**Background**

Small builders and landscapers mix stiff mortar and concrete on site, often behind a house and often alone. They need a portable electric cement mixer that empties itself, because tipping a loaded drum by hand is heavy and spills. We make welded and sheet-metal site equipment, about 2,000 of a type a year.

**Goals**

- Mix three 25 kg bags of dry ready-mix with water, up to 90 kg wet, in about a minute.
- Put at least 80% of the batch into a container within another minute, with nobody lifting or tipping anything.
- Keep up ten batches an hour.
- Clear a container 600 mm high under the mouth, with the mouth's lower edge no more than 800 mm above the ground for shovelling.
- Let one person move the empty machine over firm ground. It must stand steady there with a full batch.
- Come apart with hand tools for shipping.

**Constraints**

- Pass a 900 mm gate. Length and height at most 1,350 mm each, empty mass at most 120 kg.
- Run from a 230 V single-phase, earthed 16 A socket to GB 1002.
- Protection to IP44. The machine works outdoors among grit, splashes and rain.
- It must not restart by itself after a power cut or an overheated motor.
- Mid-priced: cost matters a good deal, but the machine must last for years of trade use.
- Our large formed and rolled rounds vary by about 1 mm in diameter. We can pay for only a handful of costly dies and moulds.
- Assembly is by hand, by a small crew with a bench press and ordinary tools.

# The design

**What 90 kg of mortar asks for**

I size everything for 100 kg, to allow for a generous shovel. As the drum turns, the batch rides up one side. With its centre 150 mm off the axis, the torque is 981 N × 0.15 m = 147 N m. The drive must also survive a jam, when the motor stalls; I take 620 N m at the drum for that, an estimate to be tested.

At 2,000 kg/m³, 90 kg is 45 litres. The drum must heap the mix and hold it back, not just contain it like a bowl.

**Emptying without tipping**

A tilting drum is the usual answer. Take a drum 782 mm long, pivoted at its middle with its axis at 855 mm. Tipped 45 degrees, its lip drops to about 456 mm. Raising it to clear a 600 mm container puts the loading edge at about 826 mm, over the limit, and someone or something must still tip it.

So the drum stays level and reverses. Two spirals of blades, 90 mm deep and pitched at 30 degrees, push the mix toward the closed end in one direction and toward the mouth in the other. Two discharge blades at 40 degrees then lift it over the shoulder and out through the collar. The blades are flat pieces of 3.04 mm steel, cut to follow the wall, so they need no forming tool.

**Carrying and turning the drum**

Hanging the drum from the gearbox shaft would avoid rollers. But 981 N acting 0.46 m ahead of the front bearing is 451 N m. On a 30 mm shaft that is 170 MPa, reversed at every turn, before the drum's own weight.

Instead, a 12.7 mm square track ring runs on two 50 mm rollers, 28 degrees to each side, and a universal joint holds the rear. The rollers work hardest while emptying, when the batch heaps at the shoulder, ahead of them. About the joint, 981 N × 0.67 m for the batch and 470 N × 0.385 m for the drum, over 0.468 m, put 1,790 N on the rollers. Each takes 1,790 / (2 × cos 28°) = 1,010 N. The roller beam sits between nuts on two M12 bolts, so the drum can be levelled by 15 mm up or down. That tilts it by 1.8 degrees, which the joint accepts, being free to 9.6.

A toothed ring round the drum could drive it. With 110 teeth and a 12-tooth pinion it gives 9.2:1, so a 2,800 rpm motor still needs about 10:1 behind it, and the ring runs in grit. Driving through the joint keeps all teeth in oil, and no shaft enters the mix.

**Getting from 2,800 to 30 rpm**

The mix would cling to the wall at about 53 rpm in a drum of this radius, so I aim near 30. A bought two-pole motor gives 1,100 W, or 3.75 N m. A single worm stage of 95:1 at perhaps 45% efficiency would leave 160 N m, with almost nothing over the batch's 147.

Two spur stages, 10 to 125 teeth and 12 to 91, make 94.8:1. The drum turns at 29.5 rpm with 3.75 × 94.8 × 0.96 = 341 N m. The first pinion comes hardened on the motor's shaft; the other gears and shafts are case-hardened 16MnCr5.

At 620 N m the output shaft's tightest section is its 27.7 mm end with the 12.1 mm cross hole: 620 N m × 13.85 mm / 32,300 mm⁴ = 266 MPa in shear, against a yield of about 340. The peak at the hole's edge is left out, and must be worked out before release. The 12 mm cross bolt sees 620 / 0.0277 = 22.4 kN, or 198 MPa. It is a hardened shoulder screw, as are the two trunnions, so the joint rocks on plain shoulders and not on threads.

**A drum that tolerates loose rounds**

Two deep shells alone would each need a disc about 1.85 times the drum's diameter, a severe draw. I use two shallower spun shells of DC01 and a rolled barrel between them, all 2.28 mm thick.

Because rounds vary by 1 mm, nothing slides into anything. The barrel butts on the front shell's flat flange, and its rear edge centres in the bend of the rear flange. The collar butts on a flat round the mouth. The rings are rolled open, drawn tight on the barrel or collar and then welded shut.

**A cart that ships in pieces**

The upper frame is 31.75 mm tube and carries rollers and drive. The lower frame is 26.9 mm tube and carries the wheels. U-bolts clamp the frames together and the handles to the posts. One welded frame would be simpler but would ship as a full-height cage.

Two wheels and a pair of legs would make the user lift about 340 N at the handles. Two braked castors at the rear remove that. The 296 mm wheels, castors, motor, switches and bearings are bought.

**Where the tooling money goes**

Four pieces get costly tools: the gear case and cover, die-cast in A380 and then bored, and the switch box and lid, moulded in flame-retardant PA6. The castings need draft, even walls and stock on their seats. The shells need only spinning formers, and the gaskets simple cutting dies. Plates, blades and channels are laser cut, and folded where needed, with holes kept clear of bends. Frames come off a tube bender at about two diameters' radius. Welded steelwork is powder coated after welding, with fits masked.

**Wiring**

A cam switch selects mix, off or empty by swapping the ends of the auxiliary winding. The start switch drops out when the supply fails. Its coil is fed through the motor's thermal cut-out, so an overheated motor also stays off. A 7 A breaker is drawn for 1,500 W / 230 V = 6.5 A, but a power factor under 0.93 would overload it. The motor's rated current must settle its size.

With the switch at off, the 25 µF capacitor is cut off from the windings and could stay charged, at up to 450 V × √2 = 636 V. So it is bought with a 470 kΩ resistor across it, inside its case. That drains it to 50 V in 470 kΩ × 25 µF × ln(636 / 50) = 30 s. A label on the box lid says to unplug and wait one minute before opening.

**Putting it together**

- Weld the axle to the lower frame; weld and paint both frames and the drum.
- Fit wheels and castors, then clamp the upper frame on.
- Press gears and bearings onto their shafts at the bench, close the gearbox, add motor and oil, and bolt the drive to its plate.
- Wire the switch box and fit the hood.
- Fit the rollers, lower the drum onto them, pin the joint and level the drum.

**Check against the brief**

- **Batch of 90 kg:** met for torque, 341 N m against 147. Strength waits on the sum for the cross hole. Mixing in a minute is to be tested.
- **80% out in a minute:** to be tested. I estimate over 90% for a loose mix but only about 70% in 30 s for a sticky one.
- **Ten batches an hour:** to be tested. At 40% duty the motor may run 24 minutes an hour. Ten batches take 20, plus any loading with the drum turning; if that passes 24, the motor needs a higher duty.
- **Container and loading height:** met. The lip's underside is at 670 mm and the loading edge at 682. With the rollers at either end of their adjustment, these stay above 644 and below 709.
- **Gate, size and mass:** met, at 792 mm wide, about 1,195 long and 1,196 high (1,213 with the rollers raised), and about 103 kg.
- **Moved by one person:** met on firm ground, with a push of about 50 N at 5% rolling drag; 110 mm castors will not like mud.
- **Steady with a batch:** met by estimate. 90 kg heaped at the shoulder tips with 159 N m about the front axle, and the machine's weight holds with about 300.
- **Hand tools for shipping:** met, with eight U-bolts and one cross bolt to undo.
- **Supply and restart:** met, at about 7 A of 16, with a start switch to press again.
- **IP44:** missed: the switch box's 5 mm weep hole admits the 1 mm test wire and needs a finer drain. Splashes are to be tested. The lid's foam is squeezed by a third at the screws but much less midway along the long sides.
- **Cost:** not costed. **Years of trade use:** to be tested.
- **Volume and tools:** met, with four costly dies and moulds.
- **Hand assembly:** the gears' press force is to be checked against your bench press.

Some weak spots remain, and all stay open. Nothing holds the drum down: about 120 N sideways at the lip lifts it off one roller when empty, so the machine must be steered by its handles. It can drop back on someone's hands, so the drum must be held down on its rollers before release. That need is missed, and the model has no hold-down. One has still to be worked out that follows the 15 mm of levelling either way, lets the drum be lowered in, bears a hard pull at the lip and leaves no gap where the turning track ring could draw fingers in. The rollers' own nip has no guard either, and needs one. Water or thin slurry beyond about 35 litres runs out of the level drum. A full batch is 45: if it spills in tests, the collar must be narrower. The wheel washers shield the hub bearings but do not seal them, so sealed ones must be specified.

design.py (build123d, millimetres) builds the pieces and their assembly, and ends with product, the parts list, where each made piece names the folder of its shop programs. Part 1 of 3:

FILE: design.py
"""Reversing-drum cement mixer: a level drum on two rollers and a universal joint, a two-stage gearbox, a tube cart."""
from math import acos, asin, atan, atan2, cos, degrees, hypot, pi, radians, sin, sqrt, tan

from build123d import *


# Stock and standard parts
SHEET, THICK_SHEET, PLATE, THICK_PLATE = 2.28, 3.04, 4.76, 9.53
BEND_R = 3.5
UPPER_D, LOWER_D, HANDLE_D, TUBE_WALL, HANDLE_WALL = 31.75, 26.9, 22.225, 2, 3
UPPER_R, LOWER_R, HANDLE_R = 64, 55, 45  # tube bends
AXLE_D, BRACE_D, TRACK_BAR, BEAD_D, LIP_D = 19.05, 11.112, 12.7, 6.35, 9.525
B6201, B6203, B6205, B6206 = (12, 18.4, 32, 10), (17, 24.4, 40, 12), (25, 33.6, 52, 15), (30, 40.2, 62, 16)  # bore, inner ring, outside, width
HEX = {4: (7, 2.8, 3.2), 6: (10, 4, 5.2), 8: (13, 5.3, 6.8), 10: (16, 6.4, 8.4), 12: (18, 7.5, 10.8)}  # across flats, head, nut

# Drum; the stations are along x, the mouth toward -x
AXIS_Z = 855
BARREL_R, FRONT_R, COLLAR_R = 320, 312, 175
LIP_X, NECK_X, SHOULDER_X, FRONT_SEAM_X, TRACK_X, BEAD_X, REAR_SEAM_X, CORNER_X, END_X = -594, -540, -454, -317, -253, -128, -42, 158, 188
NECK_FLAT_R, END_FLAT_R, FRONT_FLANGE_R, REAR_FLANGE_R = 210, 100, 341, 338
CORNER_R, FLANGE_BEND_R = 35, 7
# Rolled and spun hoops scatter by 1, so none slides into another: the collar and the barrel butt on the front shell's flat faces,
# and the barrel's rear edge centres itself in the bend of the rear shell's flange
INSIDE_R, NECK_R = BARREL_R - SHEET, COLLAR_R - SHEET
LAP = FLANGE_BEND_R - sqrt(FLANGE_BEND_R**2 - (FLANGE_BEND_R - SHEET)**2)
BARREL_L, COLLAR_H = REAR_SEAM_X + LAP - FRONT_SEAM_X, NECK_X - SHEET - LIP_X
BLADE_DEPTH, BLADE_TILT, SCOOP_TILT = 90, 30, 40  # two spirals of flat segments
BARREL_BLADE_X, REAR_BLADE_X, SCOOP_X = (-305, -40), (-22, 122), (-570, -330)
SCOOP_EDGE_R, SCOOP_NOSE_R = (50, 80), 40  # the discharge blade's inner edge, at the mouth and at the barrel, and its rounded corners

# Universal joint
PAD_D, JOINT_X = 160, 215
BLOCK_W, BLOCK_H, BLOCK_T, BLOCK_SLOT = 86, 57.15, 28.575, (33, 28)
LUG_FOOT, LUG_R, LUG_PLAY = 56, 15, 0.5
SHOULDER_D, SHOULDER_M, SHOULDER_THREAD = 12, 10, 16  # ISO 7379: the cross bolt and the trunnions bear on plain, hardened shoulders, greased
PIN_L, PIN_HOLE, PIN_WASHER = 60, 12.1, (24, 13, 2.5)  # the nut clamps the cross bolt in the block, and the shaft rocks on it
TRUNNION_L, TRUNNION_HOLE = 20, 12.2
JOINT_SWING, JOINT_LIFT = 9.6, 17.5  # degrees, until the block meets the shaft, and the pad the block
SOCKET_D, SOCKET_DEPTH = 12.03, 9.5  # the shoulder sits in the block, so that the thread takes no bending

# Cart
RAIL_Y, RAIL_Z, BOW_X, POST_X, POST_TOP = 295, 404, -352, 260, 968
LOWER_Z = RAIL_Z - (UPPER_D + LOWER_D) / 2
LEG_X, LEG_END_Z, KNEE_X, REAR_BOW_X, REAR_BOW_Y = -298, 110, 280, 382, 235
BRACE_RUN = 125
PLATE_W, PLATE_BOTTOM, PLATE_TOP, PLATE_HOLE = 600, 700, 936, 50  # the oil seal passes the hole
PLATE_X = POST_X - UPPER_D / 2  # its back
HANDLE_X, HANDLE_BOTTOM, HANDLE_KNEE, HANDLE_REACH, HANDLE_RISE = POST_X + (UPPER_D + HANDLE_D) / 2, 545, 737, 316, 15
GRIP_L, GRIP_D, SOFT_FIT = 105, 29, 0.97
RAIL_CLAMP_X, HANDLE_CLAMP_Z = (-190, 196), (566, 684)
U_SPAN, U_LENGTH, SADDLE_BACK = 40, 76, 5
WHEEL_D, TYRE_W, RIM_R, HUB_L = 296, 60, 104, 66
AXLE_X, AXLE_Z = LEG_X + (LOWER_D + AXLE_D) / 2 + 0.5, WHEEL_D / 2
AXLE_LUG_Y, AXLE_PLAY = RAIL_Y + LOWER_D / 2, 0.5
HUB_Y = AXLE_LUG_Y + PLATE + 3.2
AXLE_PIN_Y, AXLE_PIN_D = HUB_Y + HUB_L + 5.6, 5
AXLE_L = 2 * (AXLE_PIN_Y + 8)
SPLIT_PIN_GRIP = 16.4  # the straight of the legs, inside the axle
CASTOR_Y, CASTOR_D, CASTOR_H, CASTOR_TRAIL, CASTOR_HOLES, CASTOR_PLATE = 180, 110, 126, 22, 60, 84
CASTOR_AXLE, FORK_TOP = (CASTOR_TRAIL, CASTOR_D / 2), CASTOR_H - 10
PEDAL_AT, PEDAL_TRAVEL = (68, 106), 22
FOOT_TOP = CASTOR_H + PLATE
FOOT_FRONT = 50  # of the foot plate, ahead of the swivel
GUSSET_W, GUSSET_L, GUSSET_TOE = 31.75, 50, 46

# Roller support
CHANNEL_W, CHANNEL_H, BEAM_L, BEAM_TOP, STUD_Y, STUD_HOLE = 50, 25, 470, 469, 210, 13
CROSS_L, CROSS_TOP = 2 * RAIL_Y - UPPER_D, RAIL_Z + THICK_SHEET / 2
ROLLER_D, ROLLER_W, ROLLER_BORE, ROLLER_ANGLE = 50, 38, 26, 28
CHEEK_W, CHEEK_LAP, CHEEK_SHOULDER, CHEEK_R, CHEEK_HOLE = 44, 20, 30, 14, 12.5
ROLLER_Y, ROLLER_DROP = ((BARREL_R + TRACK_BAR + ROLLER_D / 2) * f(radians(ROLLER_ANGLE)) for f in (sin, cos))
ROLLER_Z = AXIS_Z - ROLLER_DROP
CHEEK_H = ROLLER_Z - BEAM_TOP
SPACER_D, SPACER_BORE, SPACER_L, COLLAR_L = 17, 12.2, ROLLER_W - 2 * B6201[3], (CHANNEL_W - ROLLER_W) / 2 - 0.15  # the bolt draws the cheeks in on them

# Gearbox; z runs back from the drive plate, the output shaft is its origin
# 94.8:1, so 29.5 rpm. At the drum a batch takes 150 N m; the motor gives 340, and 620 as it stalls, which teeth and shafts bear
MODULE_1, MODULE_2, MOTOR_TEETH, TEETH_1, PINION_TEETH, TEETH_2, SHIFT, BACKLASH = 1.25, 2, 10, 125, 12, 91, 0.4, 0.12
MOTOR_TIP_D = 15.7  # the motor's pinion is topped, so that its hardened teeth keep a land
CENTRES_1, CENTRES_2, MOTOR_DROP = MODULE_1 * (MOTOR_TEETH + TEETH_1) / 2, MODULE_2 * (PINION_TEETH + TEETH_2) / 2, 120
LAY_DROP = (CENTRES_2**2 - CENTRES_1**2 + MOTOR_DROP**2) / (2 * MOTOR_DROP)
OUT_AT, LAY_AT, MOTOR_AT = (0, 0), (sqrt(CENTRES_2**2 - LAY_DROP**2), -LAY_DROP), (0, -MOTOR_DROP)
CAST_WALL, CAST_DRAFT, CAST_FLANGE, FLANGE_W = 4, 2, 6, 18
GASKET_T, GASKET_GAP = 0.5, 0.4  # as cut, and squeezed
CASE_BOLT_COUNT = 16  # drawn to 6 N m; they keep the gasket squeezed along the sump, where the case's flange has no wall behind it
CASE_HOLE, DOWEL_D, MOUNT_M, HOOD_M, MOTOR_M, OIL_M, EARTH_M = 6.6, 6, 8, 6, 6, 10, 4
DOWEL_L = 20  # the dowels enter the cover before the bearings do
DOWEL_SLOT = (7, 6.02)  # the first dowel places the cover; the second lies in a slot that points at the first, and only stops it turning
ROOM_OUT, ROOM_LAY, ROOM_MOTOR, ROOM_CORNER = 96, 82, 56, 17  # radii inside, at the joint
SPLIT_Z, BACK_Z, MOTOR_Z, SEAT_FLOOR_Z = 47, 75, 88, 84
COVER_Z, FLANGE_Z = SPLIT_Z + GASKET_GAP, MOTOR_Z + GASKET_GAP
FRONT_SEAT_Z, LAY_SEAT_Z, LAY_RELIEF = 25, 16, 32
SEAL_Z, SEAL_D, SEAL_W = 1, 47, 7  # the seal goes in last, from the front, and is renewed from there
WHEEL_2_Z, WHEEL_1_Z, WEB_Z, RECESS_D = (17.5, 52.5), (54, 68), 27, 76  # the output wheel's rim overhangs the front bearing
END_PLAY, PRESS, GEAR_PRESS, SEAT_FIT = 0.2, 0.02, 0.04, 0.01
HUB_2_END, HUB_1_END = SEAT_FLOOR_Z - B6205[3] - END_PLAY, SEAT_FLOOR_Z - B6203[3] - END_PLAY
SEAT_2, SEAT_1, HUB_2_D, HUB_1_D, NOSE_2, NOSE_1, HUB_FILLET = 28, 20, 42, 34, 33, 24, 2
SHAFT_COLLAR, PINION_NECK = 38, 20.5  # against the front bearings' inner rings
KEY_2, KEY_1 = (8, 7, 40, 4, 3.3), (6, 6, 16, 3.5, 2.8)  # DIN 6885: width, height, length, depth in shaft, in hub
SHAFT_END_D, SHAFT_TIP_Z, PIN_Z = BLOCK_SLOT[1] - 0.3, JOINT_X - PLATE_X - 16, JOINT_X - PLATE_X
RAMP_Z = (-6, -2)  # leads the seal's lip, which clears the cross hole, up onto its seat
MOUNTS = [(x, y) for x in (-96, 96) for y in (40, -110)]
MOUNT_DEPTH = 20
DRIVE_WASHER, HOOD_WASHER = (16.6, 8.7, 2.5), (13.5, 6.5, 2.5)  # wedge-locking pairs, wide for painted faces, under the short drive bolts and hood screws
SPIGOT_D, SPIGOT_HOLE, MOTOR_PCD, MOTOR_FLANGE_D = 70, 70.5, 90, 108  # the motor is screwed on from outside, into blind holes
MOTOR_HOLES = [(MOTOR_PCD / 2 * cos(radians(a)), MOTOR_PCD / 2 * sin(radians(a))) for a in range(45, 360, 90)]
MOTOR_SCREWS = [(x, y - MOTOR_DROP) for x, y in MOTOR_HOLES]
HOOD_SCREWS, COVER_EARTH, PLATE_EARTH = [(-25, 74), (25, 74)], (100, 8), (175, 45)
# 1.4 litres of gear oil ISO VG 220 go in at the breather, up to the level plug, so that the output shaft's bearings and seal dip in it;
# the drain is at the bottom of the sump
BREATHER_AT, OIL_AT, DRAIN_AT, PORT_R = MOUNTS[2], (-80, -10), (0, -169), 9.5
CORNERS = [(at, ROOM_CORNER) for at in MOUNTS]
WIDE_ROOM = [(OUT_AT, ROOM_OUT), CORNERS[0], CORNERS[1], (MOTOR_AT, ROOM_MOTOR), (LAY_AT, ROOM_LAY), CORNERS[2]]
DEEP_ROOM = [(OUT_AT, ROOM_OUT), CORNERS[0], CORNERS[1], CORNERS[3], CORNERS[2]]
COVER_PORTS, PORT_CORE, DRAIN_Z = (OIL_AT, BREATHER_AT), 8, SPLIT_Z - 9
COVER_TAPS = [*((at, HOOD_M, 14) for at in HOOD_SCREWS), (COVER_EARTH, EARTH_M, 8)]  # place, thread, depth
MOTOR_TAP_DEPTH = 13
# Machined seats as (centre, diameter, from, to); the bearings' outer rings, which stand still, slide into them (H7)
CASE_SEATS = [(OUT_AT, B6206[2], FRONT_SEAT_Z - B6206[3], FRONT_SEAT_Z), (OUT_AT, SEAL_D, SEAL_Z, FRONT_SEAT_Z - B6206[3]), (LAY_AT, B6203[2], LAY_SEAT_Z - B6203[3], LAY_SEAT_Z)]
COVER_SEATS = [(OUT_AT, B6205[2], SEAT_FLOOR_Z, BACK_Z - CAST_WALL), (LAY_AT, B6203[2], SEAT_FLOOR_Z, BACK_Z - CAST_WALL)]
BOSS_WALL, CAST_STOCK, CAST_FILLET = 4.5, 0.5, 0.8
LEAD_IN, LEAD_ANGLE = 2, 20  # cast in the mouth of each seat
BORE_LEAD = 0.6  # a side, turned at the same angle in each wheel's bore: it starts the press fit and clears the shaft's corner
OUTPUT_WHEEL = (MODULE_2, TEETH_2, WHEEL_2_Z[1] - WHEEL_2_Z[0], HUB_2_D, NOSE_2, HUB_2_END - WHEEL_2_Z[0], SEAT_2, KEY_2, WEB_Z - WHEEL_2_Z[0])
FIRST_WHEEL = (MODULE_1, TEETH_1, WHEEL_1_Z[1] - WHEEL_1_Z[0], HUB_1_D, NOSE_1, HUB_1_END - WHEEL_1_Z[0], SEAT_1, KEY_1, 0)
KEY_2_Z, KEY_1_Z = (WEB_Z + HUB_2_END) / 2, (WHEEL_1_Z[0] + HUB_1_END) / 2
PINION_Z = (WHEEL_2_Z[0] - 0.5, WHEEL_1_Z[0])
# Shafts as (diameter, from, to)
OUTPUT_STEPS = [(SHAFT_END_D, SHAFT_TIP_Z, RAMP_Z[0]), (B6206[0] + SEAT_FIT, RAMP_Z[1], FRONT_SEAT_Z), (SHAFT_COLLAR, FRONT_SEAT_Z, WEB_Z),
                (SEAT_2 + GEAR_PRESS, WEB_Z, HUB_2_END), (B6205[0] + SEAT_FIT, HUB_2_END, HUB_2_END + B6205[3] - 1)]
PINION_STEPS = [(B6203[0] + SEAT_FIT, LAY_SEAT_Z - B6203[3], LAY_SEAT_Z), (PINION_NECK, LAY_SEAT_Z, PINION_Z[1]),
                (SEAT_1 + GEAR_PRESS, PINION_Z[1], HUB_1_END), (B6203[0] + SEAT_FIT, HUB_1_END, HUB_1_END + B6203[3] - 1)]

# Motor, switch box and hood
MOTOR_R, MOTOR_SHIELD, MOTOR_BODY, MOTOR_L, COWL_R, MOTOR_PAD = 62, 35, 180, 260, 70, 67
MOTOR_FLANGE_T, MOTOR_NECK_R, SHIELD_T = 6, 32, 8  # the neck leaves room for the screws and a spanner
BOX_X, BOX_L, BOX_W, BOX_H, BOX_WALL, BOX_DRAFT, BOX_CORNER = 421, 150, 124, 60, 2.5, 1, 8
BOX_GASKET_T, BOX_GASKET_GAP, WALL_SEAL_T, WALL_SEAL_GAP = 2, 1.6, 1, 0.8  # under the box and at its walls, as cut and squeezed
BOX_Z = AXIS_Z - MOTOR_DROP + MOTOR_PAD + BOX_GASKET_GAP
BOX_SCREWS, LID_SCREWS, EAR_D, EAR_H = (124, 68), (BOX_L + 13, 88), 9, 13
WINDOW_AT, WINDOW, BOX_HOLE = (25, 0), (54, 50, 4), 4.5  # over the motor's terminals
KERB_W, KERB_H, WEEP_AT, WEEP_D = 1.8, 4, (-30, -50), 5  # a kerb keeps condensate from the window, and it leaves under the capacitor
GATE_AT, GATE_HOLE = (-15, 0), 12  # the gate's stub under the box stands in a hole of the gasket
LID_PILOT = 3.1
LABEL, LABEL_T = (80, 50, 3), 0.3  # the warning on the lid
MOTOR_PAD_SIZE = (BOX_SCREWS[0] + 12, BOX_SCREWS[1] + 14, 5)
FOAM_T, FOAM_GAP, FOAM_OVER, SKIRT = 3, 2, 1.2, 3  # the lid's seal as cut and squeezed, how far it overhangs the rim, and the skirt that sheds water
LID_SEAL = (BOX_L + 2 * FOAM_OVER, BOX_W + 2 * FOAM_OVER, BOX_CORNER + FOAM_OVER)
SWITCH_AT, CAPACITOR_AT, GLAND_AT = (-30, 31), (-33, 28), (-33, 20)  # along the wall and up
START_AT, BREAKER_AT, GROMMET_AT = (31, 36), (-25, 45), (30, 12)
SWITCH_PLATE, SWITCH_HOLES, SWITCH_STAGES, SPINDLE_D = (48, 48, 3), 36, (23, 32.5, 42), 5.8  # of the cam switch
START_BODY, START_HOLES, BREAKER_BODY, GROMMET_D = (45, 23, 37), 62, (29, 14, 32), 6
START_FLANGE, CAPACITOR_D, CAPACITOR_L = (START_HOLES + 9, 32, 3), 40, 71
HOOD_W, HOOD_L, HOOD_H, HOOD_TOP, HOOD_TAB_W, HOOD_TAB_H = 140, 222, 42, 58, 110, 28
HOOD_X = PLATE_X + BACK_Z
HOOD_NOSE_R = (HOOD_H - BEND_R - THICK_SHEET) / 2
HOOD_NECK, HOOD_STRUT_H = BEND_R + THICK_SHEET + 3, 32  # the sides' bends begin here; below them the sides run on and bear on the gear cover
BOX_LEAN = tan(radians(BOX_DRAFT))
PAD_ON_MOTOR = Plane((0, MOTOR_PAD, BOX_X - PLATE_X - FLANGE_Z), x_dir=(0, 0, 1), z_dir=(0, 1, 0))  # under the box
BOARD_AT = (WINDOW_AT[0], WINDOW_AT[1] - 6)
# The ends of the run winding (U), the auxiliary winding (Z) and the thermal cut-out (T)
TERMINALS = {f"{name}{end}": (BOARD_AT[0] + x, BOARD_AT[1] + y) for name, x in (("Z", -15), ("U", 0), ("T", 15)) for end, y in ((1, 8), (2, -8))}
EARTH_AT = (WINDOW_AT[0] + 18, WINDOW_AT[1] + 17)
SWITCH_TERMINALS = [(x, y, -BOX_WALL - z) for x in (-21.5, 21.5) for y in (-11, 11) for z in SWITCH_STAGES]
PLUG_HEAD, PLUG_PIN = (4, 0, -46), (1.8, 29, 8.1)  # GB 1002, 16 A: earth, which makes first, live (on the right, facing the socket) and neutral
PLUG_PINS = [Pos(PLUG_HEAD) * Pos(0, 3, 11.1), *(Pos(PLUG_HEAD) * Rot(0, a, 0) * Pos(0, 0, 9.5) * Rot(0, 90, 0) for a in (120, -120))]
PLUG_AT = (560, -82, 478)

UP, DOWN = (Align.CENTER, Align.CENTER, Align.MIN), (Align.CENTER, Align.CENTER, Align.MAX)


def both_sides(path):
    return path + [(x, -y, z) for x, y, z in reversed(path)]


UPPER_PATH = both_sides([(POST_X, -RAIL_Y, POST_TOP), (POST_X, -RAIL_Y, RAIL_Z), (BOW_X, -RAIL_Y, RAIL_Z)])
LOWER_PATH = both_sides([(LEG_X, -RAIL_Y, LEG_END_Z), (LEG_X, -RAIL_Y, LOWER_Z), (KNEE_X, -RAIL_Y, LOWER_Z), (REAR_BOW_X, -REAR_BOW_Y, FOOT_TOP + LOWER_D / 2)])
HANDLE_PATH = [(0, 0, HANDLE_BOTTOM - HANDLE_KNEE), (0, 0, 0), (HANDLE_REACH * cos(radians(HANDLE_RISE)), 0, HANDLE_REACH * sin(radians(HANDLE_RISE)))]


# ---------------------------------------------------------------- shapes that several pieces share
def ring(outside, bore, height):
    with BuildPart() as part:
        Cylinder(outside / 2, height, align=UP)
        Cylinder(bore / 2, height, align=UP, mode=Mode.SUBTRACT)
    return part.part


def turned(profile):
    """A body of revolution about z, from (radius, z) corners."""
    with BuildPart() as part:
        with BuildSketch(Plane.XZ):
            Polygon(*profile, align=None)
        revolve(axis=Axis.Z)
    return part.part


def post(at, radius, z0, z1, draft=0):
    """A round boss or core from z0, narrowing toward z1."""
    with BuildPart() as part:
        with BuildSketch(Plane.XY.offset(z0)):
            with Locations(at):
                Circle(radius)
        extrude(amount=z1 - z0, taper=draft)
    return part.part


def bent_tube(path, diameter, radius, wall=TUBE_WALL):
    with BuildPart() as tube:
        with BuildLine() as centre:
            FilletPolyline(*path, radius=radius)
        with BuildSketch(Plane(path[0], z_dir=Vector(path[1]) - path[0])):
            Circle(diameter / 2)
            Circle(diameter / 2 - wall, mode=Mode.SUBTRACT)
        sweep(path=centre.wire())
    return tube.part


def u_section(width, height, sheet):
    """A folded U, its web on y = 0 and its legs up."""
    with BuildSketch() as section:
        with Locations((0, height)):
            RectangleRounded(width, 2 * height, BEND_R + sheet)
            RectangleRounded(width - 2 * sheet, 2 * (height - sheet), BEND_R, mode=Mode.SUBTRACT)
            Rectangle(width, height, align=(Align.CENTER, Align.MIN), mode=Mode.SUBTRACT)
    return section.sketch


def flat(outline, thickness):
    with BuildPart() as part:
        add(outline)
        extrude(amount=thickness, dir=(0, 0, 1))
    return part.part


# ---------------------------------------------------------------- drum
def front_line():
    """The inside of the front shell, (radius, z) from the mouth."""
    inside, depth = FRONT_R - SHEET, FRONT_SEAM_X - NECK_X
    return FilletPolyline((NECK_R, 0), (NECK_FLAT_R, 0), (inside, SHOULDER_X - NECK_X), (inside, depth), (FRONT_FLANGE_R, depth), radius=[2 * CORNER_R, CORNER_R, FLANGE_BEND_R])


def rear_line():
    """The inside of the rear shell, (radius, z) from the closed end."""
    depth = END_X - SHEET - REAR_SEAM_X
    return FilletPolyline((0, 0), (END_FLAT_R, 0), (INSIDE_R, END_X - CORNER_X), (INSIDE_R, depth), (REAR_FLANGE_R, depth), radius=[2 * CORNER_R, CORNER_R, FLANGE_BEND_R])


def spun(inside):
    with BuildPart() as shell:
        with BuildSketch(Plane.XZ):
            add(Face(inside.wire().offset_2d(SHEET, side=Side.RIGHT)))
        revolve(axis=Axis.Z)
    return shell.part


def make_front_shell():
    return spun(front_line())


def make_rear_shell():
    return spun(rear_line())


def make_barrel():
    return ring(2 * BARREL_R, 2 * INSIDE_R, BARREL_L)


def make_collar():
    return ring(2 * COLLAR_R, 2 * NECK_R, COLLAR_H)


def make_track_ring():
    """Like the two wire rings it is rolled open, sprung over the drum, drawn tight, and only then closed by a butt weld."""
    return ring(2 * (BARREL_R + TRACK_BAR), 2 * BARREL_R, TRACK_BAR)


def wire_ring(seat, wire):
    with BuildPart() as hoop:
        Torus(seat + wire / 2, wire / 2)
    return hoop.part


def make_stiffening_ring():
    return wire_ring(BARREL_R, BEAD_D)

def make_lip_ring():
    return wire_ring(COLLAR_R, LIP_D)  # a wire welded round the mouth


def blade_span(radius, stations, tilt):
    """Degrees round the drum from a blade's middle to its end."""
    return degrees(asin((stations[1] - stations[0]) / 2 / tan(radians(tilt)) / radius))

def mixing_blade(radius, stations):
    """A piece of the elliptical ring that a slanted plane cuts from the drum; y is radial."""
    tilt, span = radians(BLADE_TILT), radians(blade_span(radius, stations, BLADE_TILT))
    tip = (2 * radius * sin(span) / cos(tilt), 2 * radius * cos(span))
    with BuildSketch() as outline:
        Ellipse(radius / cos(tilt) - THICK_SHEET * tan(tilt), radius - 0.1)
        Ellipse((radius - BLADE_DEPTH) / cos(tilt), radius - BLADE_DEPTH, mode=Mode.SUBTRACT)
        Polygon((0, 0), tip, (-tip[0], tip[1]), align=None, mode=Mode.INTERSECT)
    return flat(outline.sketch, THICK_SHEET)


def make_barrel_blade():
    return mixing_blade(INSIDE_R, BARREL_BLADE_X)


def make_rear_blade():
    return mixing_blade(INSIDE_R, REAR_BLADE_X)


def blade_place(stations, tilt, turn=0):
    return Pos(0, 0, sum(stations) / 2) * Rot(0, 0, turn) * Rot(0, -tilt, 0) * Pos(0, 0, -THICK_SHEET / 2)


def make_discharge_blade():
    """Lies in the shoulder and the collar: it lifts the mix, which slides along it over the lip."""
    wall, lip = (Plane.XZ * front_line()).edges()[:5], LIP_X - NECK_X
    room = revolve(make_face([*wall, *Polyline(wall[-1] @ 1, (0, 0, (wall[-1] @ 1).Z), (0, 0, lip), (NECK_R, 0, lip), wall[0] @ 0).edges()]), Axis.Z)
    room = blade_place(SCOOP_X, SCOOP_TILT).inverse() * Pos(0, 0, NECK_X) * room
    end, neck = ((x - sum(SCOOP_X) / 2) / sin(radians(SCOOP_TILT)) for x in (SCOOP_X[1], NECK_X))
    faces = [Pos(0, 0, -z) * section(room, Plane.XY.offset(z)) for z in (0, THICK_SHEET)]
    with BuildSketch() as outline:
        Polygon((-end, SCOOP_EDGE_R[0]), (end, SCOOP_EDGE_R[1]), (end, FRONT_R), (-end, FRONT_R), align=None)
        fillet(outline.vertices().sort_by(Axis.Y)[:2], SCOOP_NOSE_R)
        for face in faces:
            add(face, mode=Mode.INTERSECT)
        with Locations((neck, sqrt(NECK_R**2 - (neck * cos(radians(SCOOP_TILT)))**2))):
            Circle(4, mode=Mode.SUBTRACT)  # clears the edge of the mouth
    return flat(outline.sketch, THICK_SHEET)


def make_pad():
    with BuildPart() as pad:
        Cylinder(PAD_D / 2, PLATE, align=UP)
    return pad.part


def make_joint_lug():
    foot = END_X + PLATE - JOINT_X
    with BuildSketch() as outline:
        Polygon((-LUG_FOOT / 2, foot), (LUG_FOOT / 2, foot), (LUG_R, 0), (-LUG_R, 0), align=None)
        Circle(LUG_R)
        Circle(TRUNNION_HOLE / 2, mode=Mode.SUBTRACT)
    return flat(outline.sketch, THICK_PLATE)


def make_joint_block():
    """Swings on the cross pin (along y) and between the lugs (along x)."""
    with BuildPart() as block:
        Box(BLOCK_W, BLOCK_H, BLOCK_T)
        with BuildSketch():
            SlotOverall(*BLOCK_SLOT)
        extrude(amount=BLOCK_T, both=True, mode=Mode.SUBTRACT)
        Cylinder(PIN_HOLE / 2, BLOCK_H, rotation=(90, 0, 0), mode=Mode.SUBTRACT)
        Cylinder(SHOULDER_M / 2, BLOCK_W, rotation=(0, 90, 0), mode=Mode.SUBTRACT)
        with GridLocations(BLOCK_W, 0, 2, 1):
            Cylinder(SOCKET_D / 2, 2 * SOCKET_DEPTH, rotation=(0, 90, 0), mode=Mode.SUBTRACT)
    return block.part


# ---------------------------------------------------------------- cart
def make_upper_frame():
    return bent_tube(UPPER_PATH, UPPER_D, UPPER_R)


def make_lower_frame():
    return bent_tube(LOWER_PATH, LOWER_D, LOWER_R)


def make_handle():
    return bent_tube(HANDLE_PATH, HANDLE_D, HANDLE_R, HANDLE_WALL)


def make_brace():
    half = BRACE_RUN / sqrt(2)
    with BuildPart() as brace:
        Cylinder(BRACE_D / 2, 2 * half + BRACE_D, rotation=(0, 90, 0))
        for end in (-1, 1):
            split(bisect_by=Plane((end * half, 0, 0), z_dir=(-end, 0, 1)))
    return brace.part


def make_drive_plate():
    with BuildSketch() as outline:
        with Locations((0, (PLATE_TOP + PLATE_BOTTOM) / 2 - AXIS_Z)):
            RectangleRounded(PLATE_W, PLATE_TOP - PLATE_BOTTOM, 3)
        Circle(PLATE_HOLE / 2, mode=Mode.SUBTRACT)
        with Locations(*MOUNTS):
            Circle(4.5, mode=Mode.SUBTRACT)
        with Locations(PLATE_EARTH):
            Circle(EARTH_M / 2, mode=Mode.SUBTRACT)
    return flat(outline.sketch, PLATE)


def channel(length):
    """Web up on z = 0, along y, with the two stud holes."""
    with BuildPart() as part:
        with BuildSketch(Plane.XZ):
            add(u_section(CHANNEL_W, CHANNEL_H, THICK_SHEET), rotation=180)
        extrude(amount=length / 2, both=True)
        with GridLocations(0, 2 * STUD_Y, 1, 2):
            Hole(STUD_HOLE / 2)
    return part.part


def make_cross_member():
    return channel(CROSS_L)


def make_roller_beam():
    return channel(BEAM_L)


def make_roller_cheek():
    """Welded to the side of the beam, whose top is y = 0."""
    half = [(CHEEK_W / 2, -CHEEK_LAP), (CHEEK_W / 2, CHEEK_SHOULDER), (CHEEK_R, CHEEK_H)]
    with BuildSketch() as outline:
        Polygon(*half, *[(-x, y) for x, y in reversed(half)], align=None)
        with Locations((0, CHEEK_H)):
            Circle(CHEEK_R)
            Circle(CHEEK_HOLE / 2, mode=Mode.SUBTRACT)
    return flat(outline.sketch, PLATE)


def make_roller():
    with BuildPart() as roller:
        add(ring(ROLLER_D, ROLLER_BORE, ROLLER_W))
        chamfer(roller.edges().filter_by(GeomType.CIRCLE).group_by(SortBy.RADIUS)[-1], 1)
        for z in (0, ROLLER_W - B6201[3]):
            add(post((0, 0), (B6201[2] - PRESS) / 2, z, z + B6201[3]), mode=Mode.SUBTRACT)
    return roller.part


def make_roller_spacer():
    return ring(SPACER_D, SPACER_BORE, SPACER_L)  # between the inner rings


def make_roller_collar():
    return ring(SPACER_D, SPACER_BORE, COLLAR_L)  # between an inner ring and its cheek


def make_axle():
    with BuildPart() as axle:
        Cylinder(AXLE_D / 2, AXLE_L, rotation=(90, 0, 0))
        with GridLocations(0, 2 * AXLE_PIN_Y, 1, 2):
            Hole(AXLE_PIN_D / 2)
    return axle.part


def make_axle_lug():
    """Carries the axle on the leg, and the wheel's thrust; the welds are on its inboard side"""
    leg = LEG_X - AXLE_X
    with BuildSketch() as outline:
        Polygon((leg - 6, -32), (leg + 6, -32), (20, -12), (20, 12), (leg + 6, 48), (leg - 6, 48), align=None)
        fillet(outline.vertices(), 4)
        with Locations((0, -AXLE_PLAY / 2)):  # the hole rests on the axle
            Circle((AXLE_D + AXLE_PLAY) / 2, mode=Mode.SUBTRACT)
    return flat(outline.sketch, PLATE)


def make_foot_plate():
    with BuildSketch() as outline:
        with Locations(((CASTOR_PLATE / 2 - FOOT_FRONT) / 2, 0)):
            RectangleRounded(CASTOR_PLATE / 2 + FOOT_FRONT, CASTOR_PLATE, 8)
        with GridLocations(CASTOR_HOLES, CASTOR_HOLES, 2, 2):
            Circle(4.5, mode=Mode.SUBTRACT)
    return flat(outline.sketch, PLATE)


def make_foot_gusset():
    with BuildSketch() as tube:
        RectangleRounded(GUSSET_W, GUSSET_W, 2 * TUBE_WALL)
        RectangleRounded(GUSSET_W - 2 * TUBE_WALL, GUSSET_W - 2 * TUBE_WALL, TUBE_WALL, mode=Mode.SUBTRACT)
    return flat(tube.sketch, GUSSET_L)


# ---------------------------------------------------------------- gearbox
def tip_radius(module, teeth, shift):
    return module * (teeth / 2 + 1 + shift)


def gear_outline(module, teeth, shift):
    """Involute teeth of 20 degrees, one on +x."""
    alpha, tip = radians(20), tip_radius(module, teeth, shift)
    base, root = module * teeth / 2 * cos(alpha), tip - 2.25 * module
    start, pitch = max(base, root), 2 * pi / teeth

    def flank(radius, middle, side):
        roll = acos(min(1, base / radius))
        half = (pi / 2 + 2 * shift * tan(alpha) - BACKLASH / module) / teeth + tan(alpha) - alpha - tan(roll) + roll
        return radius * cos(middle + side * half), radius * sin(middle + side * half)

    with BuildSketch() as outline:
        with BuildLine():
            edges = []
            for k in range(teeth):
                left, right = ([flank(r, k * pitch, side) for r in (start, (start + tip) / 2, tip)] for side in (-1, 1))
                edges += [Edge.make_three_point_arc(*left), Edge.make_line(left[2], right[2]), Edge.make_three_point_arc(*right)]
                foot = [flank(root, k * pitch, 1), flank(root, (k + 1) * pitch, -1)]
                gap = [right[0], *foot, flank(start, (k + 1) * pitch, -1)] if root < base else foot
                edges += [Edge.make_line(a, b) for a, b in zip(gap, gap[1:])]
            add(edges)
        make_face()
    return outline.sketch


def gear_wheel(module, teeth, width, hub, nose, length, bore, key, recess):
    with BuildPart() as wheel:
        add(flat(gear_outline(module, teeth, -SHIFT), width))
        add(turned([(0, width), (hub / 2, width), (hub / 2, length - 1.5), (nose / 2, length - 1.5), (nose / 2, length), (0, length)]))
        fillet(wheel.edges().filter_by(GeomType.CIRCLE).filter_by_position(Axis.Z, width, width).filter_by(lambda edge: edge.is_closed), HUB_FILLET)
        if recess:
            Cylinder(RECESS_D / 2, recess, align=UP, mode=Mode.SUBTRACT)
        Hole(bore / 2)
        add(post((0, 0), bore / 2 + BORE_LEAD, recess, recess + LEAD_IN, LEAD_ANGLE), mode=Mode.SUBTRACT)
        Box(bore / 2 + key[4], key[0], length, align=(Align.MIN, Align.CENTER, Align.MIN), mode=Mode.SUBTRACT)
    return wheel.part


def make_output_wheel():
    return gear_wheel(*OUTPUT_WHEEL)


def make_first_wheel():
    return gear_wheel(*FIRST_WHEEL)


def key_place(seat, key, z):
    """The floor of a keyway on +x."""
    return Plane((seat / 2 - key[3], 0, z), x_dir=(0, 0, 1), z_dir=(1, 0, 0))


def keyed_shaft(steps, seat, key, key_z):
    with BuildPart() as shaft:
        add(turned([(0, steps[0][1]), *[(d / 2, z) for d, *ends in steps for z in ends], (0, steps[-1][2])]))
        chamfer(shaft.edges().group_by(Axis.Z)[0] + shaft.edges().group_by(Axis.Z)[-1], 1)
        with BuildSketch(key_place(seat, key, key_z)):
            SlotOverall(key[2], key[0])
        extrude(amount=key[1], mode=Mode.SUBTRACT)
    return shaft.part


def make_output_shaft():
    with BuildPart() as shaft:
        add(keyed_shaft(OUTPUT_STEPS, SEAT_2, KEY_2, KEY_2_Z))
        with Locations((0, 0, PIN_Z)):
            Cylinder(PIN_HOLE / 2, SHAFT_COLLAR, rotation=(0, 90, 0), mode=Mode.SUBTRACT)
    return shaft.part


def make_pinion_shaft():
    with BuildPart() as shaft:
        add(keyed_shaft(PINION_STEPS, SEAT_1, KEY_1, KEY_1_Z))
        with BuildSketch(Plane.XY.offset(PINION_Z[0])):
            add(gear_outline(MODULE_2, PINION_TEETH, SHIFT))
        extrude(amount=PINION_Z[1] - PINION_Z[0])
    return shaft.part


def belt_normals(circles):
    """The outward direction of each straight run of the belt."""
    return [atan2(b[1] - a[1], b[0] - a[0]) - acos((ra - rb) / hypot(b[0] - a[0], b[1] - a[1])) for (a, ra), (b, rb) in zip(circles, circles[1:] + circles[:1])]


def belt(circles, grow=0, z=0):
    """The face inside a belt laid anticlockwise round the circles."""
    def on(k, angle):
        (x, y), r = circles[k % len(circles)]
        return x + (r + grow) * cos(angle), y + (r + grow) * sin(angle), z

    normals, edges = belt_normals(circles), []
    for k, out in enumerate(normals):
        wrap = (out - normals[k - 1]) % (2 * pi)
        edges += [Edge.make_three_point_arc(on(k, out - wrap), on(k, out - wrap / 2), on(k, out)), Edge.make_line(on(k, out), on(k + 1, out))]
    return Face(Wire(edges))


def tray(circles, grow, z0, z1, corner=0):
    """A drafted body from z0, narrowing toward z1."""
    with BuildPart() as part:
        extrude(belt(circles, grow, z0), abs(z1 - z0), dir=(0, 0, 1 if z1 > z0 else -1), taper=CAST_DRAFT)
        if corner:
            fillet(part.edges().group_by(Axis.Z)[-1 if z1 > z0 else 0], corner)
    return part.part


def flange_points(fractions):
    line = belt(WIDE_ROOM, FLANGE_W - 7).outer_wire()
    return [(round((line @ f).X, 1), round((line @ f).Y, 1)) for f in fractions]


CASE_BOLTS = flange_points([(k + 0.5) / CASE_BOLT_COUNT for k in range(CASE_BOLT_COUNT)])
DOWELS = flange_points([0.2, 0.7])
DOWEL_ANGLE = degrees(atan2(DOWELS[1][1] - DOWELS[0][1], DOWELS[1][0] - DOWELS[0][0]))


def lead_in(at, diameter, mouth, way):
    return post(at, diameter / 2 + CAST_STOCK, mouth, mouth + way * LEAD_IN, LEAD_ANGLE)


def seat_core(at, diameter, floor, mouth):
    """The cast hole of a seat, with stock on its wall and floor."""
    way = 1 if floor > mouth else -1
    return post(at, diameter / 2 - CAST_STOCK / 2, mouth, floor - way * CAST_STOCK, CAST_DRAFT) + lead_in(at, diameter, mouth, way)


def roots(builder, z):
    """The inside corners at a level."""
    return builder.edges().filter_by_position(Axis.Z, z - 0.01, z + 0.01).filter_by(Plane.XY).filter_by(lambda edge: edge.is_interior)


def case_casting():
    groove = 5.5
    with BuildPart() as case:
        add(tray(WIDE_ROOM, FLANGE_W, SPLIT_Z + CAST_STOCK, SPLIT_Z - CAST_FLANGE))
        add(tray(DEEP_ROOM, CAST_WALL, SPLIT_Z, 0, 5))
        add(post(DRAIN_AT, PORT_R, SPLIT_Z - CAST_FLANGE, DRAIN_Z, CAST_DRAFT))
        fillet(roots(case, SPLIT_Z - CAST_FLANGE), CAST_FILLET)
        add(tray(DEEP_ROOM, 0, SPLIT_Z + CAST_STOCK, CAST_WALL, 1.5), mode=Mode.SUBTRACT)
        for at, diameter, _, mouth in CASE_SEATS[::2]:
            add(post(at, diameter / 2 + BOSS_WALL + 0.5, CAST_WALL, mouth, CAST_DRAFT))
        for at in MOUNTS:
            add(post(at, MOUNT_M + 0.5, CAST_WALL, FRONT_SEAT_Z, CAST_DRAFT))
            add(post(at, MOUNT_M / 2 - 0.8, 0, MOUNT_DEPTH, 1.5), mode=Mode.SUBTRACT)
        fillet(roots(case, CAST_WALL), CAST_FILLET)
        for seat in CASE_SEATS[::2]:
            add(seat_core(*seat), mode=Mode.SUBTRACT)
        add(post(OUT_AT, SEAL_D / 2 - CAST_STOCK, FRONT_SEAT_Z - B6206[3] + CAST_STOCK, LEAD_IN, CAST_DRAFT), mode=Mode.SUBTRACT)
        add(lead_in(OUT_AT, SEAL_D, 0, 1), mode=Mode.SUBTRACT)
        add(post(LAY_AT, LAY_RELIEF / 2, LAY_SEAT_Z, CAST_WALL - 1, CAST_DRAFT), mode=Mode.SUBTRACT)
        add(turned([(SEAL_D / 2 + 3, 0), (SEAL_D / 2 + 7, 0), (SEAL_D / 2 + 6.5, groove), (SEAL_D / 2 + 3.5, groove)]), mode=Mode.SUBTRACT)  # cores the boss from the front
        fillet(roots(case, groove), CAST_FILLET)
    return case.part


def flange_holes(dowels):
    return [post(at, CASE_HOLE / 2, 0, BACK_Z) for at in CASE_BOLTS] + [post(at, DOWEL_D / 2, 0, BACK_Z) for at in dowels]


def make_gear_case():
    with BuildPart() as case:
        add(case_casting())
        split(bisect_by=Plane.XY.offset(SPLIT_Z), keep=Keep.BOTTOM)
        for at, diameter, floor, mouth in CASE_SEATS:
            add(post(at, diameter / 2, floor, mouth + 1), mode=Mode.SUBTRACT)
        add(flange_holes(DOWELS), mode=Mode.SUBTRACT)
        for at in MOUNTS:
            add(post(at, MOUNT_M / 2, 0, MOUNT_DEPTH), mode=Mode.SUBTRACT)
        add(post(DRAIN_AT, OIL_M / 2, DRAIN_Z, SPLIT_Z), mode=Mode.SUBTRACT)  # M10 x 1, for a DIN 908 plug
    return case.part

def cover_casting():
    inside = BACK_Z - CAST_WALL
    with BuildPart() as cover:
        add(tray(WIDE_ROOM, FLANGE_W, COVER_Z - CAST_STOCK, COVER_Z + CAST_FLANGE))
        add(tray(WIDE_ROOM, CAST_WALL, COVER_Z, BACK_Z, 3))
        fillet(roots(cover, COVER_Z + CAST_FLANGE), CAST_FILLET)
        for at, diameter, _, _ in COVER_SEATS:
            add(post(at, diameter / 2 + BOSS_WALL + 0.5, BACK_Z, MOTOR_Z, CAST_DRAFT))
        add(post(MOTOR_AT, ROOM_MOTOR - 0.5, BACK_Z, MOTOR_Z + CAST_STOCK, CAST_DRAFT))
        add(tray(WIDE_ROOM, 0, COVER_Z - CAST_STOCK, inside, 1.5), mode=Mode.SUBTRACT)
        with BuildSketch(Plane.XY.offset(inside)) as pocket:  # cores the motor's pad, between the screws' bosses
            with Locations(MOTOR_AT):
                Circle(ROOM_MOTOR - 0.5 - CAST_WALL)
            with Locations(*MOTOR_SCREWS):
                Circle(MOTOR_M + 1, mode=Mode.SUBTRACT)
            fillet(pocket.vertices().filter_by(lambda corner: abs(corner.Y + MOTOR_DROP) > 1), 3)
        extrude(amount=SEAT_FLOOR_Z - 1 - inside, taper=CAST_DRAFT, mode=Mode.SUBTRACT)
        for at in MOTOR_SCREWS:
            add(post(at, MOTOR_M / 2 - 0.6, MOTOR_Z + CAST_STOCK, MOTOR_Z - MOTOR_TAP_DEPTH, 1.5), mode=Mode.SUBTRACT)
        for at, size, depth in COVER_TAPS:
            add(post(at, size + 0.5, inside, inside - depth, CAST_DRAFT))
            add(post(at, size / 2 - 0.6, BACK_Z, BACK_Z - depth, 1.5), mode=Mode.SUBTRACT)
        for at in COVER_PORTS:
            add(post(at, PORT_R, BACK_Z, MOTOR_Z + CAST_STOCK, CAST_DRAFT))
            add(post(at, PORT_CORE / 2, inside, MOTOR_Z + CAST_STOCK, CAST_DRAFT), mode=Mode.SUBTRACT)
        for at, diameter, floor, mouth in COVER_SEATS:
            add(seat_core(at, diameter, floor, mouth), mode=Mode.SUBTRACT)
            add(post(at, diameter / 2 - 5, floor - 1, floor + 1, CAST_DRAFT), mode=Mode.SUBTRACT)  # clears the inner ring
        add(post(MOTOR_AT, SPIGOT_D / 2 - CAST_STOCK, SEAT_FLOOR_Z - 1, MOTOR_Z + CAST_STOCK, CAST_DRAFT), mode=Mode.SUBTRACT)
        for z in (BACK_Z, inside, SEAT_FLOOR_Z - 1):
            fillet(roots(cover, z), CAST_FILLET)
    return cover.part


def make_gear_cover():
    with BuildPart() as cover:
        add(cover_casting())
        split(bisect_by=Plane.XY.offset(COVER_Z))
        split(bisect_by=Plane.XY.offset(MOTOR_Z), keep=Keep.BOTTOM)
        for at, diameter, floor, mouth in COVER_SEATS:
            add(post(at, diameter / 2, floor, mouth - 1), mode=Mode.SUBTRACT)
        add(post(MOTOR_AT, SPIGOT_D / 2 + SEAT_FIT, SEAT_FLOOR_Z - 2, MOTOR_Z), mode=Mode.SUBTRACT)
        add(flange_holes(DOWELS[:1]), mode=Mode.SUBTRACT)
        with BuildSketch(Plane.XY.offset(COVER_Z)):
            with Locations(DOWELS[1]):
                SlotOverall(*DOWEL_SLOT, rotation=DOWEL_ANGLE)
        extrude(amount=CAST_FLANGE, mode=Mode.SUBTRACT)
        add([post(at, MOTOR_M / 2, MOTOR_Z, MOTOR_Z - MOTOR_TAP_DEPTH) for at in MOTOR_SCREWS], mode=Mode.SUBTRACT)
        add([post(at, size / 2, BACK_Z, BACK_Z - depth) for at, size, depth in COVER_TAPS], mode=Mode.SUBTRACT)
        add([post(at, OIL_M / 2, BACK_Z - CAST_WALL, MOTOR_Z) for at in COVER_PORTS], mode=Mode.SUBTRACT)  # M10 x 1, for a DIN 908 plug and the breather
    return cover.part


def make_gasket():
    with BuildSketch() as outline:
        add(belt(WIDE_ROOM, FLANGE_W))
        add(belt(WIDE_ROOM), mode=Mode.SUBTRACT)
        with Locations(*CASE_BOLTS, *DOWELS):
            Circle(CASE_HOLE / 2, mode=Mode.SUBTRACT)
    return flat(outline.sketch, GASKET_T)


def make_motor_gasket():
    with BuildPart() as gasket:
        add(ring(MOTOR_FLANGE_D, SPIGOT_HOLE, GASKET_T))
        with Locations(*MOTOR_HOLES):
            Hole(CASE_HOLE / 2)
    return gasket.part


# ---------------------------------------------------------------- switch box and hood
def on_wall(side, along, height):
    """A place on the box's leaning wall, z outward; side is 0 at the rear, 90 on the far side, 180 in front."""
    half = (BOX_W if side == 90 else BOX_L) / 2 - (BOX_H - height) * BOX_LEAN
    return Rot(0, 0, side) * Pos(half, along * (1 if side == 0 else -1), height) * Rot(0, 90 + BOX_DRAFT, 0) * Rot(0, 0, 90)


ON_SWITCH, ON_CAPACITOR, ON_GLAND = on_wall(90, *SWITCH_AT), on_wall(180, *CAPACITOR_AT), on_wall(0, *GLAND_AT)
ON_START, ON_BREAKER, ON_GROMMET = on_wall(90, *START_AT), on_wall(0, *BREAKER_AT), on_wall(180, *GROMMET_AT)
SWITCH_SCREWS = [ON_SWITCH * at for at in GridLocations(SWITCH_HOLES, SWITCH_HOLES, 2, 2)]
START_SCREWS = [ON_START * at for at in GridLocations(START_HOLES, 0, 2, 1)]
WALL_HOLES = [(ON_SWITCH, 10), *[(at, BOX_HOLE) for at in SWITCH_SCREWS + START_SCREWS], (ON_CAPACITOR, 8.5), (ON_GLAND, 16.5), (ON_BREAKER, 12.3), (ON_GROMMET, GROMMET_D)]


def box_rim(grow=0):
    """The box from above, with four ears for the lid's screws."""
    with BuildSketch() as rim:
        RectangleRounded(BOX_L + 2 * grow, BOX_W + 2 * grow, BOX_CORNER + grow)
        with GridLocations(0, LID_SCREWS[1], 1, 2):
            SlotCenterToCenter(LID_SCREWS[0], EAR_D + 2 * grow)
    return rim.sketch


def floor_openings():
    with BuildSketch() as openings:
        with Locations(WINDOW_AT):
            RectangleRounded(*WINDOW)
        with GridLocations(*BOX_SCREWS, 2, 2):
            Circle(BOX_HOLE / 2)
    return openings.sketch


def start_window():
    """The cut-out for the start switch, widening outward."""
    with BuildPart() as window:
        with BuildSketch(Plane.XZ.offset(-BOX_W / 2 - 35)):
            with Locations(START_AT):
                Rectangle(START_BODY[0] + 2, START_BODY[1] + 2)
        extrude(amount=40, taper=BOX_DRAFT)
    return window.part


def lid_pilots():
    """The holes for the lid's screws, narrowing downward."""
    return [at * post((0, 0), LID_PILOT / 2, BOX_H, BOX_H - EAR_H, 0.5) for at in GridLocations(*LID_SCREWS, 2, 2)]


def box_moulding():
    with BuildPart() as box:
        with BuildSketch(Plane.XY.offset(BOX_H)):
            RectangleRounded(BOX_L, BOX_W, BOX_CORNER)
        extrude(amount=-BOX_H, taper=BOX_DRAFT)
        fillet(box.edges().group_by(Axis.Z)[0], 3.5)
        with BuildSketch(Plane.XY.offset(BOX_H)):
            add(box_rim())
        extrude(amount=-BOX_WALL)
        for at in GridLocations(*LID_SCREWS, 2, 2):
            add(at * post((0, 0), EAR_D / 2 - 0.7, BOX_H, BOX_H - EAR_H, BOX_DRAFT))
        add(lid_pilots(), mode=Mode.SUBTRACT)
        with BuildSketch(Plane.XY.offset(BOX_H)):
            RectangleRounded(BOX_L - 2 * BOX_WALL, BOX_W - 2 * BOX_WALL, BOX_CORNER - BOX_WALL)
        room = extrude(amount=BOX_WALL - BOX_H, taper=BOX_DRAFT, mode=Mode.PRIVATE)
        add(room.solid().fillet(1.2, room.edges().group_by(Axis.Z)[0]), mode=Mode.SUBTRACT)
        with BuildSketch(Plane.XY.offset(BOX_WALL)):
            with Locations(WINDOW_AT):
                RectangleRounded(WINDOW[0] + 2 * KERB_W, WINDOW[1] + 2 * KERB_W, WINDOW[2] + KERB_W)
        extrude(amount=KERB_H, taper=BOX_DRAFT)
        extrude(floor_openings(), BOX_WALL, mode=Mode.SUBTRACT)
        with BuildSketch(Plane.XY.offset(BOX_WALL)):
            with Locations(WINDOW_AT):
                RectangleRounded(*WINDOW)
        extrude(amount=KERB_H, taper=-BOX_DRAFT, mode=Mode.SUBTRACT)
        add(post(WEEP_AT, WEEP_D / 2, 0, BOX_WALL), mode=Mode.SUBTRACT)
    return box.part


def make_switch_box():
    with BuildPart() as box:
        add(box_moulding())
        add(start_window(), mode=Mode.SUBTRACT)
        for at, diameter in WALL_HOLES:
            with Locations(at):
                Cylinder(diameter / 2, 3 * BOX_WALL, mode=Mode.SUBTRACT)
    return box.part


def make_box_lid():
    """The box's rim is at z = 0; four pads stop the lid there."""
    with BuildPart() as lid:
        extrude(Pos(0, 0, -SKIRT) * box_rim(FOAM_OVER + 2.3), SKIRT + FOAM_GAP + BOX_WALL, taper=BOX_DRAFT)
        fillet(lid.edges().group_by(Axis.Z)[-1], 1)
        extrude(Pos(0, 0, -SKIRT) * box_rim(FOAM_OVER + 0.3), SKIRT + FOAM_GAP, taper=BOX_DRAFT, mode=Mode.SUBTRACT)
        with GridLocations(*LID_SCREWS, 2, 2):
            Cylinder(EAR_D / 2 + 0.7, FOAM_GAP, align=UP)
            Hole(1.95)
    return lid.part


def make_lid_seal():
    return flat(RectangleRounded(*LID_SEAL), FOAM_T)


def make_box_gasket():
    with BuildSketch() as outline:
        RectangleRounded(*MOTOR_PAD_SIZE)
        add(floor_openings(), mode=Mode.SUBTRACT)
        with Locations(GATE_AT):
            Circle(GATE_HOLE / 2, mode=Mode.SUBTRACT)
    return flat(outline.sketch, BOX_GASKET_T)


def make_rain_hood():
    """Top on z = 0; the tab at x = 0 stands up against the gear cover."""
    with BuildPart() as hood:
        with BuildSketch(Plane.YZ.offset(HOOD_NECK)):
            add(u_section(HOOD_W, HOOD_H, THICK_SHEET), rotation=180)
        extrude(amount=HOOD_L - HOOD_NOSE_R - HOOD_NECK)
        with Locations(*[(HOOD_L - HOOD_NOSE_R, side * (HOOD_W - THICK_SHEET) / 2, HOOD_NOSE_R - HOOD_H) for side in (-1, 1)]):
            Cylinder(HOOD_NOSE_R, THICK_SHEET, rotation=(90, 0, 0))
        with Locations(*[(0, side * (HOOD_W - THICK_SHEET) / 2, -HOOD_H) for side in (-1, 1)]):
            Box(HOOD_NECK, THICK_SHEET, HOOD_STRUT_H, align=(Align.MIN, Align.CENTER, Align.MIN))
        with BuildSketch(Plane.XZ):
            with Locations((HOOD_NECK, -THICK_SHEET)):
                add(u_section(2 * HOOD_NECK, HOOD_TAB_H + THICK_SHEET, THICK_SHEET))
            split(bisect_by=Plane.YZ.offset(HOOD_NECK), keep=Keep.BOTTOM)
        extrude(amount=HOOD_TAB_W / 2, both=True)
        with Locations(*[(0, y, z - HOOD_TOP) for y, z in HOOD_SCREWS]):
            Cylinder(CASE_HOLE / 2, 3 * THICK_SHEET, rotation=(0, 90, 0), mode=Mode.SUBTRACT)
    return hood.part


# ---------------------------------------------------------------- bought parts
def hexagon(flats, height):
    with BuildSketch() as outline:
        RegularPolygon(flats / 2, 6, major_radius=False)
    return flat(outline.sketch, height)


def screw(head, size, length):
    with BuildPart() as part:
        add(head)
        Cylinder(size / 2, length, align=DOWN)
    return part.part


def hex_bolt(size, length):
    return screw(hexagon(*HEX[size][:2]), size, length)


def socket_head(diameter, height, key):
    with BuildPart() as head:
        Cylinder(diameter / 2, height, align=UP)
        add(Pos(0, 0, height / 2) * hexagon(key, height), mode=Mode.SUBTRACT)
    return head.part


def pan_screw(size, length, head, height):
    return screw(turned([(0, 0), (head / 2, 0), (head / 2, height / 2), (0.3 * head, height), (0, height)]), size, length)


def nut(size, height=0, insert=0):
    with BuildPart() as part:
        add(hexagon(HEX[size][0], height or HEX[size][2]))
        if insert:
            Cylinder(0.45 * HEX[size][0], insert, align=UP)
        Hole(size / 2)
    return part.part


def bearing(bore, inner, outside, width):
    return ring(inner, bore, width), ring(outside, inner + 0.6, width)


def make_drum_bearing():
    """The inner and the outer ring of a 6206."""
    bore, inner, outside, width = B6206
    middle, ball = (bore + outside) / 2, 9.525
    row, groove = (Pos(0, 0, width / 2) * Torus(middle / 2, ball / 2 + play) for play in (0, 0.02))
    return ring(inner, bore, width) + row, ring(outside, 2 * middle - inner, width) - groove


def parallel_key(key):
    with BuildSketch() as outline:
        SlotOverall(key[2], key[0])
    return flat(outline.sketch, key[1])


def make_split_pin():
    """ISO 1234 5 x 32, as fitted: the eye above z = 0, seated in the hole; the legs opened behind the axle."""
    wire, length, longer, eye_height, through = 4.5, 32, 4, 10, SPLIT_PIN_GRIP
    gap, turn = 0.01 * wire, radians(60)
    eye_r, eye_z = wire / 2 + gap, eye_height - wire
    foot_r = (eye_z**2 + gap**2 - eye_r**2) / (2 * (eye_r - gap))
    x, z = (foot_r + gap) * eye_r / (foot_r + eye_r), foot_r * eye_z / (foot_r + eye_r)
    with BuildPart() as pin:
        for side, leg_length in ((1, length + longer), (-1, length)):
            with BuildSketch() as half_round:
                Circle(wire / 2)
                with Locations((side * (gap - wire), 0)):
                    Rectangle(2 * wire, 2 * wire, mode=Mode.SUBTRACT)
            with BuildLine(Plane.XZ) as leg:
                Line((side * gap, 0), (side * gap, -through))
                bend = JernArc((side * gap, -through), (0, -1), wire, side * degrees(turn))
                PolarLine(bend @ 1, leg_length - through - wire * turn, side * degrees(turn) - 90)
            sweep(half_round.sketch, path=leg.line)
        with BuildLine(Plane.XZ) as eye:
            foot = TangentArc((-gap, 0), (-x, z), tangent=(0, 1))
            loop = TangentArc((-x, z), (x, z), tangent=foot % 1)
            TangentArc((x, z), (gap, 0), tangent=loop % 1)
        sweep(half_round.sketch, path=eye.line)
    return pin.part


def shoulder_screw(length):
    """The shoulder stands on z = 0."""
    with BuildPart() as part:
        add(Pos(0, 0, length) * screw(socket_head(18, 8, 6), SHOULDER_D, length))
        Cylinder(SHOULDER_M / 2, SHOULDER_THREAD, align=DOWN)
    return part.part


def make_breather():
    with BuildPart() as breather:
        add(screw(hexagon(14, 6), OIL_M, 8))
        add(turned([(0, 6), (4, 6), (4, 8), (6.5, 8), (6.5, 12), (5, 13), (0, 13)]))  # its cap
        add(post((0, 0), 2, -8, 8), mode=Mode.SUBTRACT)
        with Locations((0, 0, 7)):
            Cylinder(0.8, 10, rotation=(90, 0, 0), mode=Mode.SUBTRACT)
    return breather.part


def make_oil_seal():
    bore = B6206[0] / 2
    return turned([(bore, 0), (SEAL_D / 2, 0), (SEAL_D / 2, SEAL_W), (SEAL_D / 2 - 2, SEAL_W), (SEAL_D / 2 - 2, 2), (bore + 2.5, 2), (bore + 2.5, 6.5), (bore + 1.5, 6.5), (bore, 5), (bore + 1.2, 2), (bore, 1)])
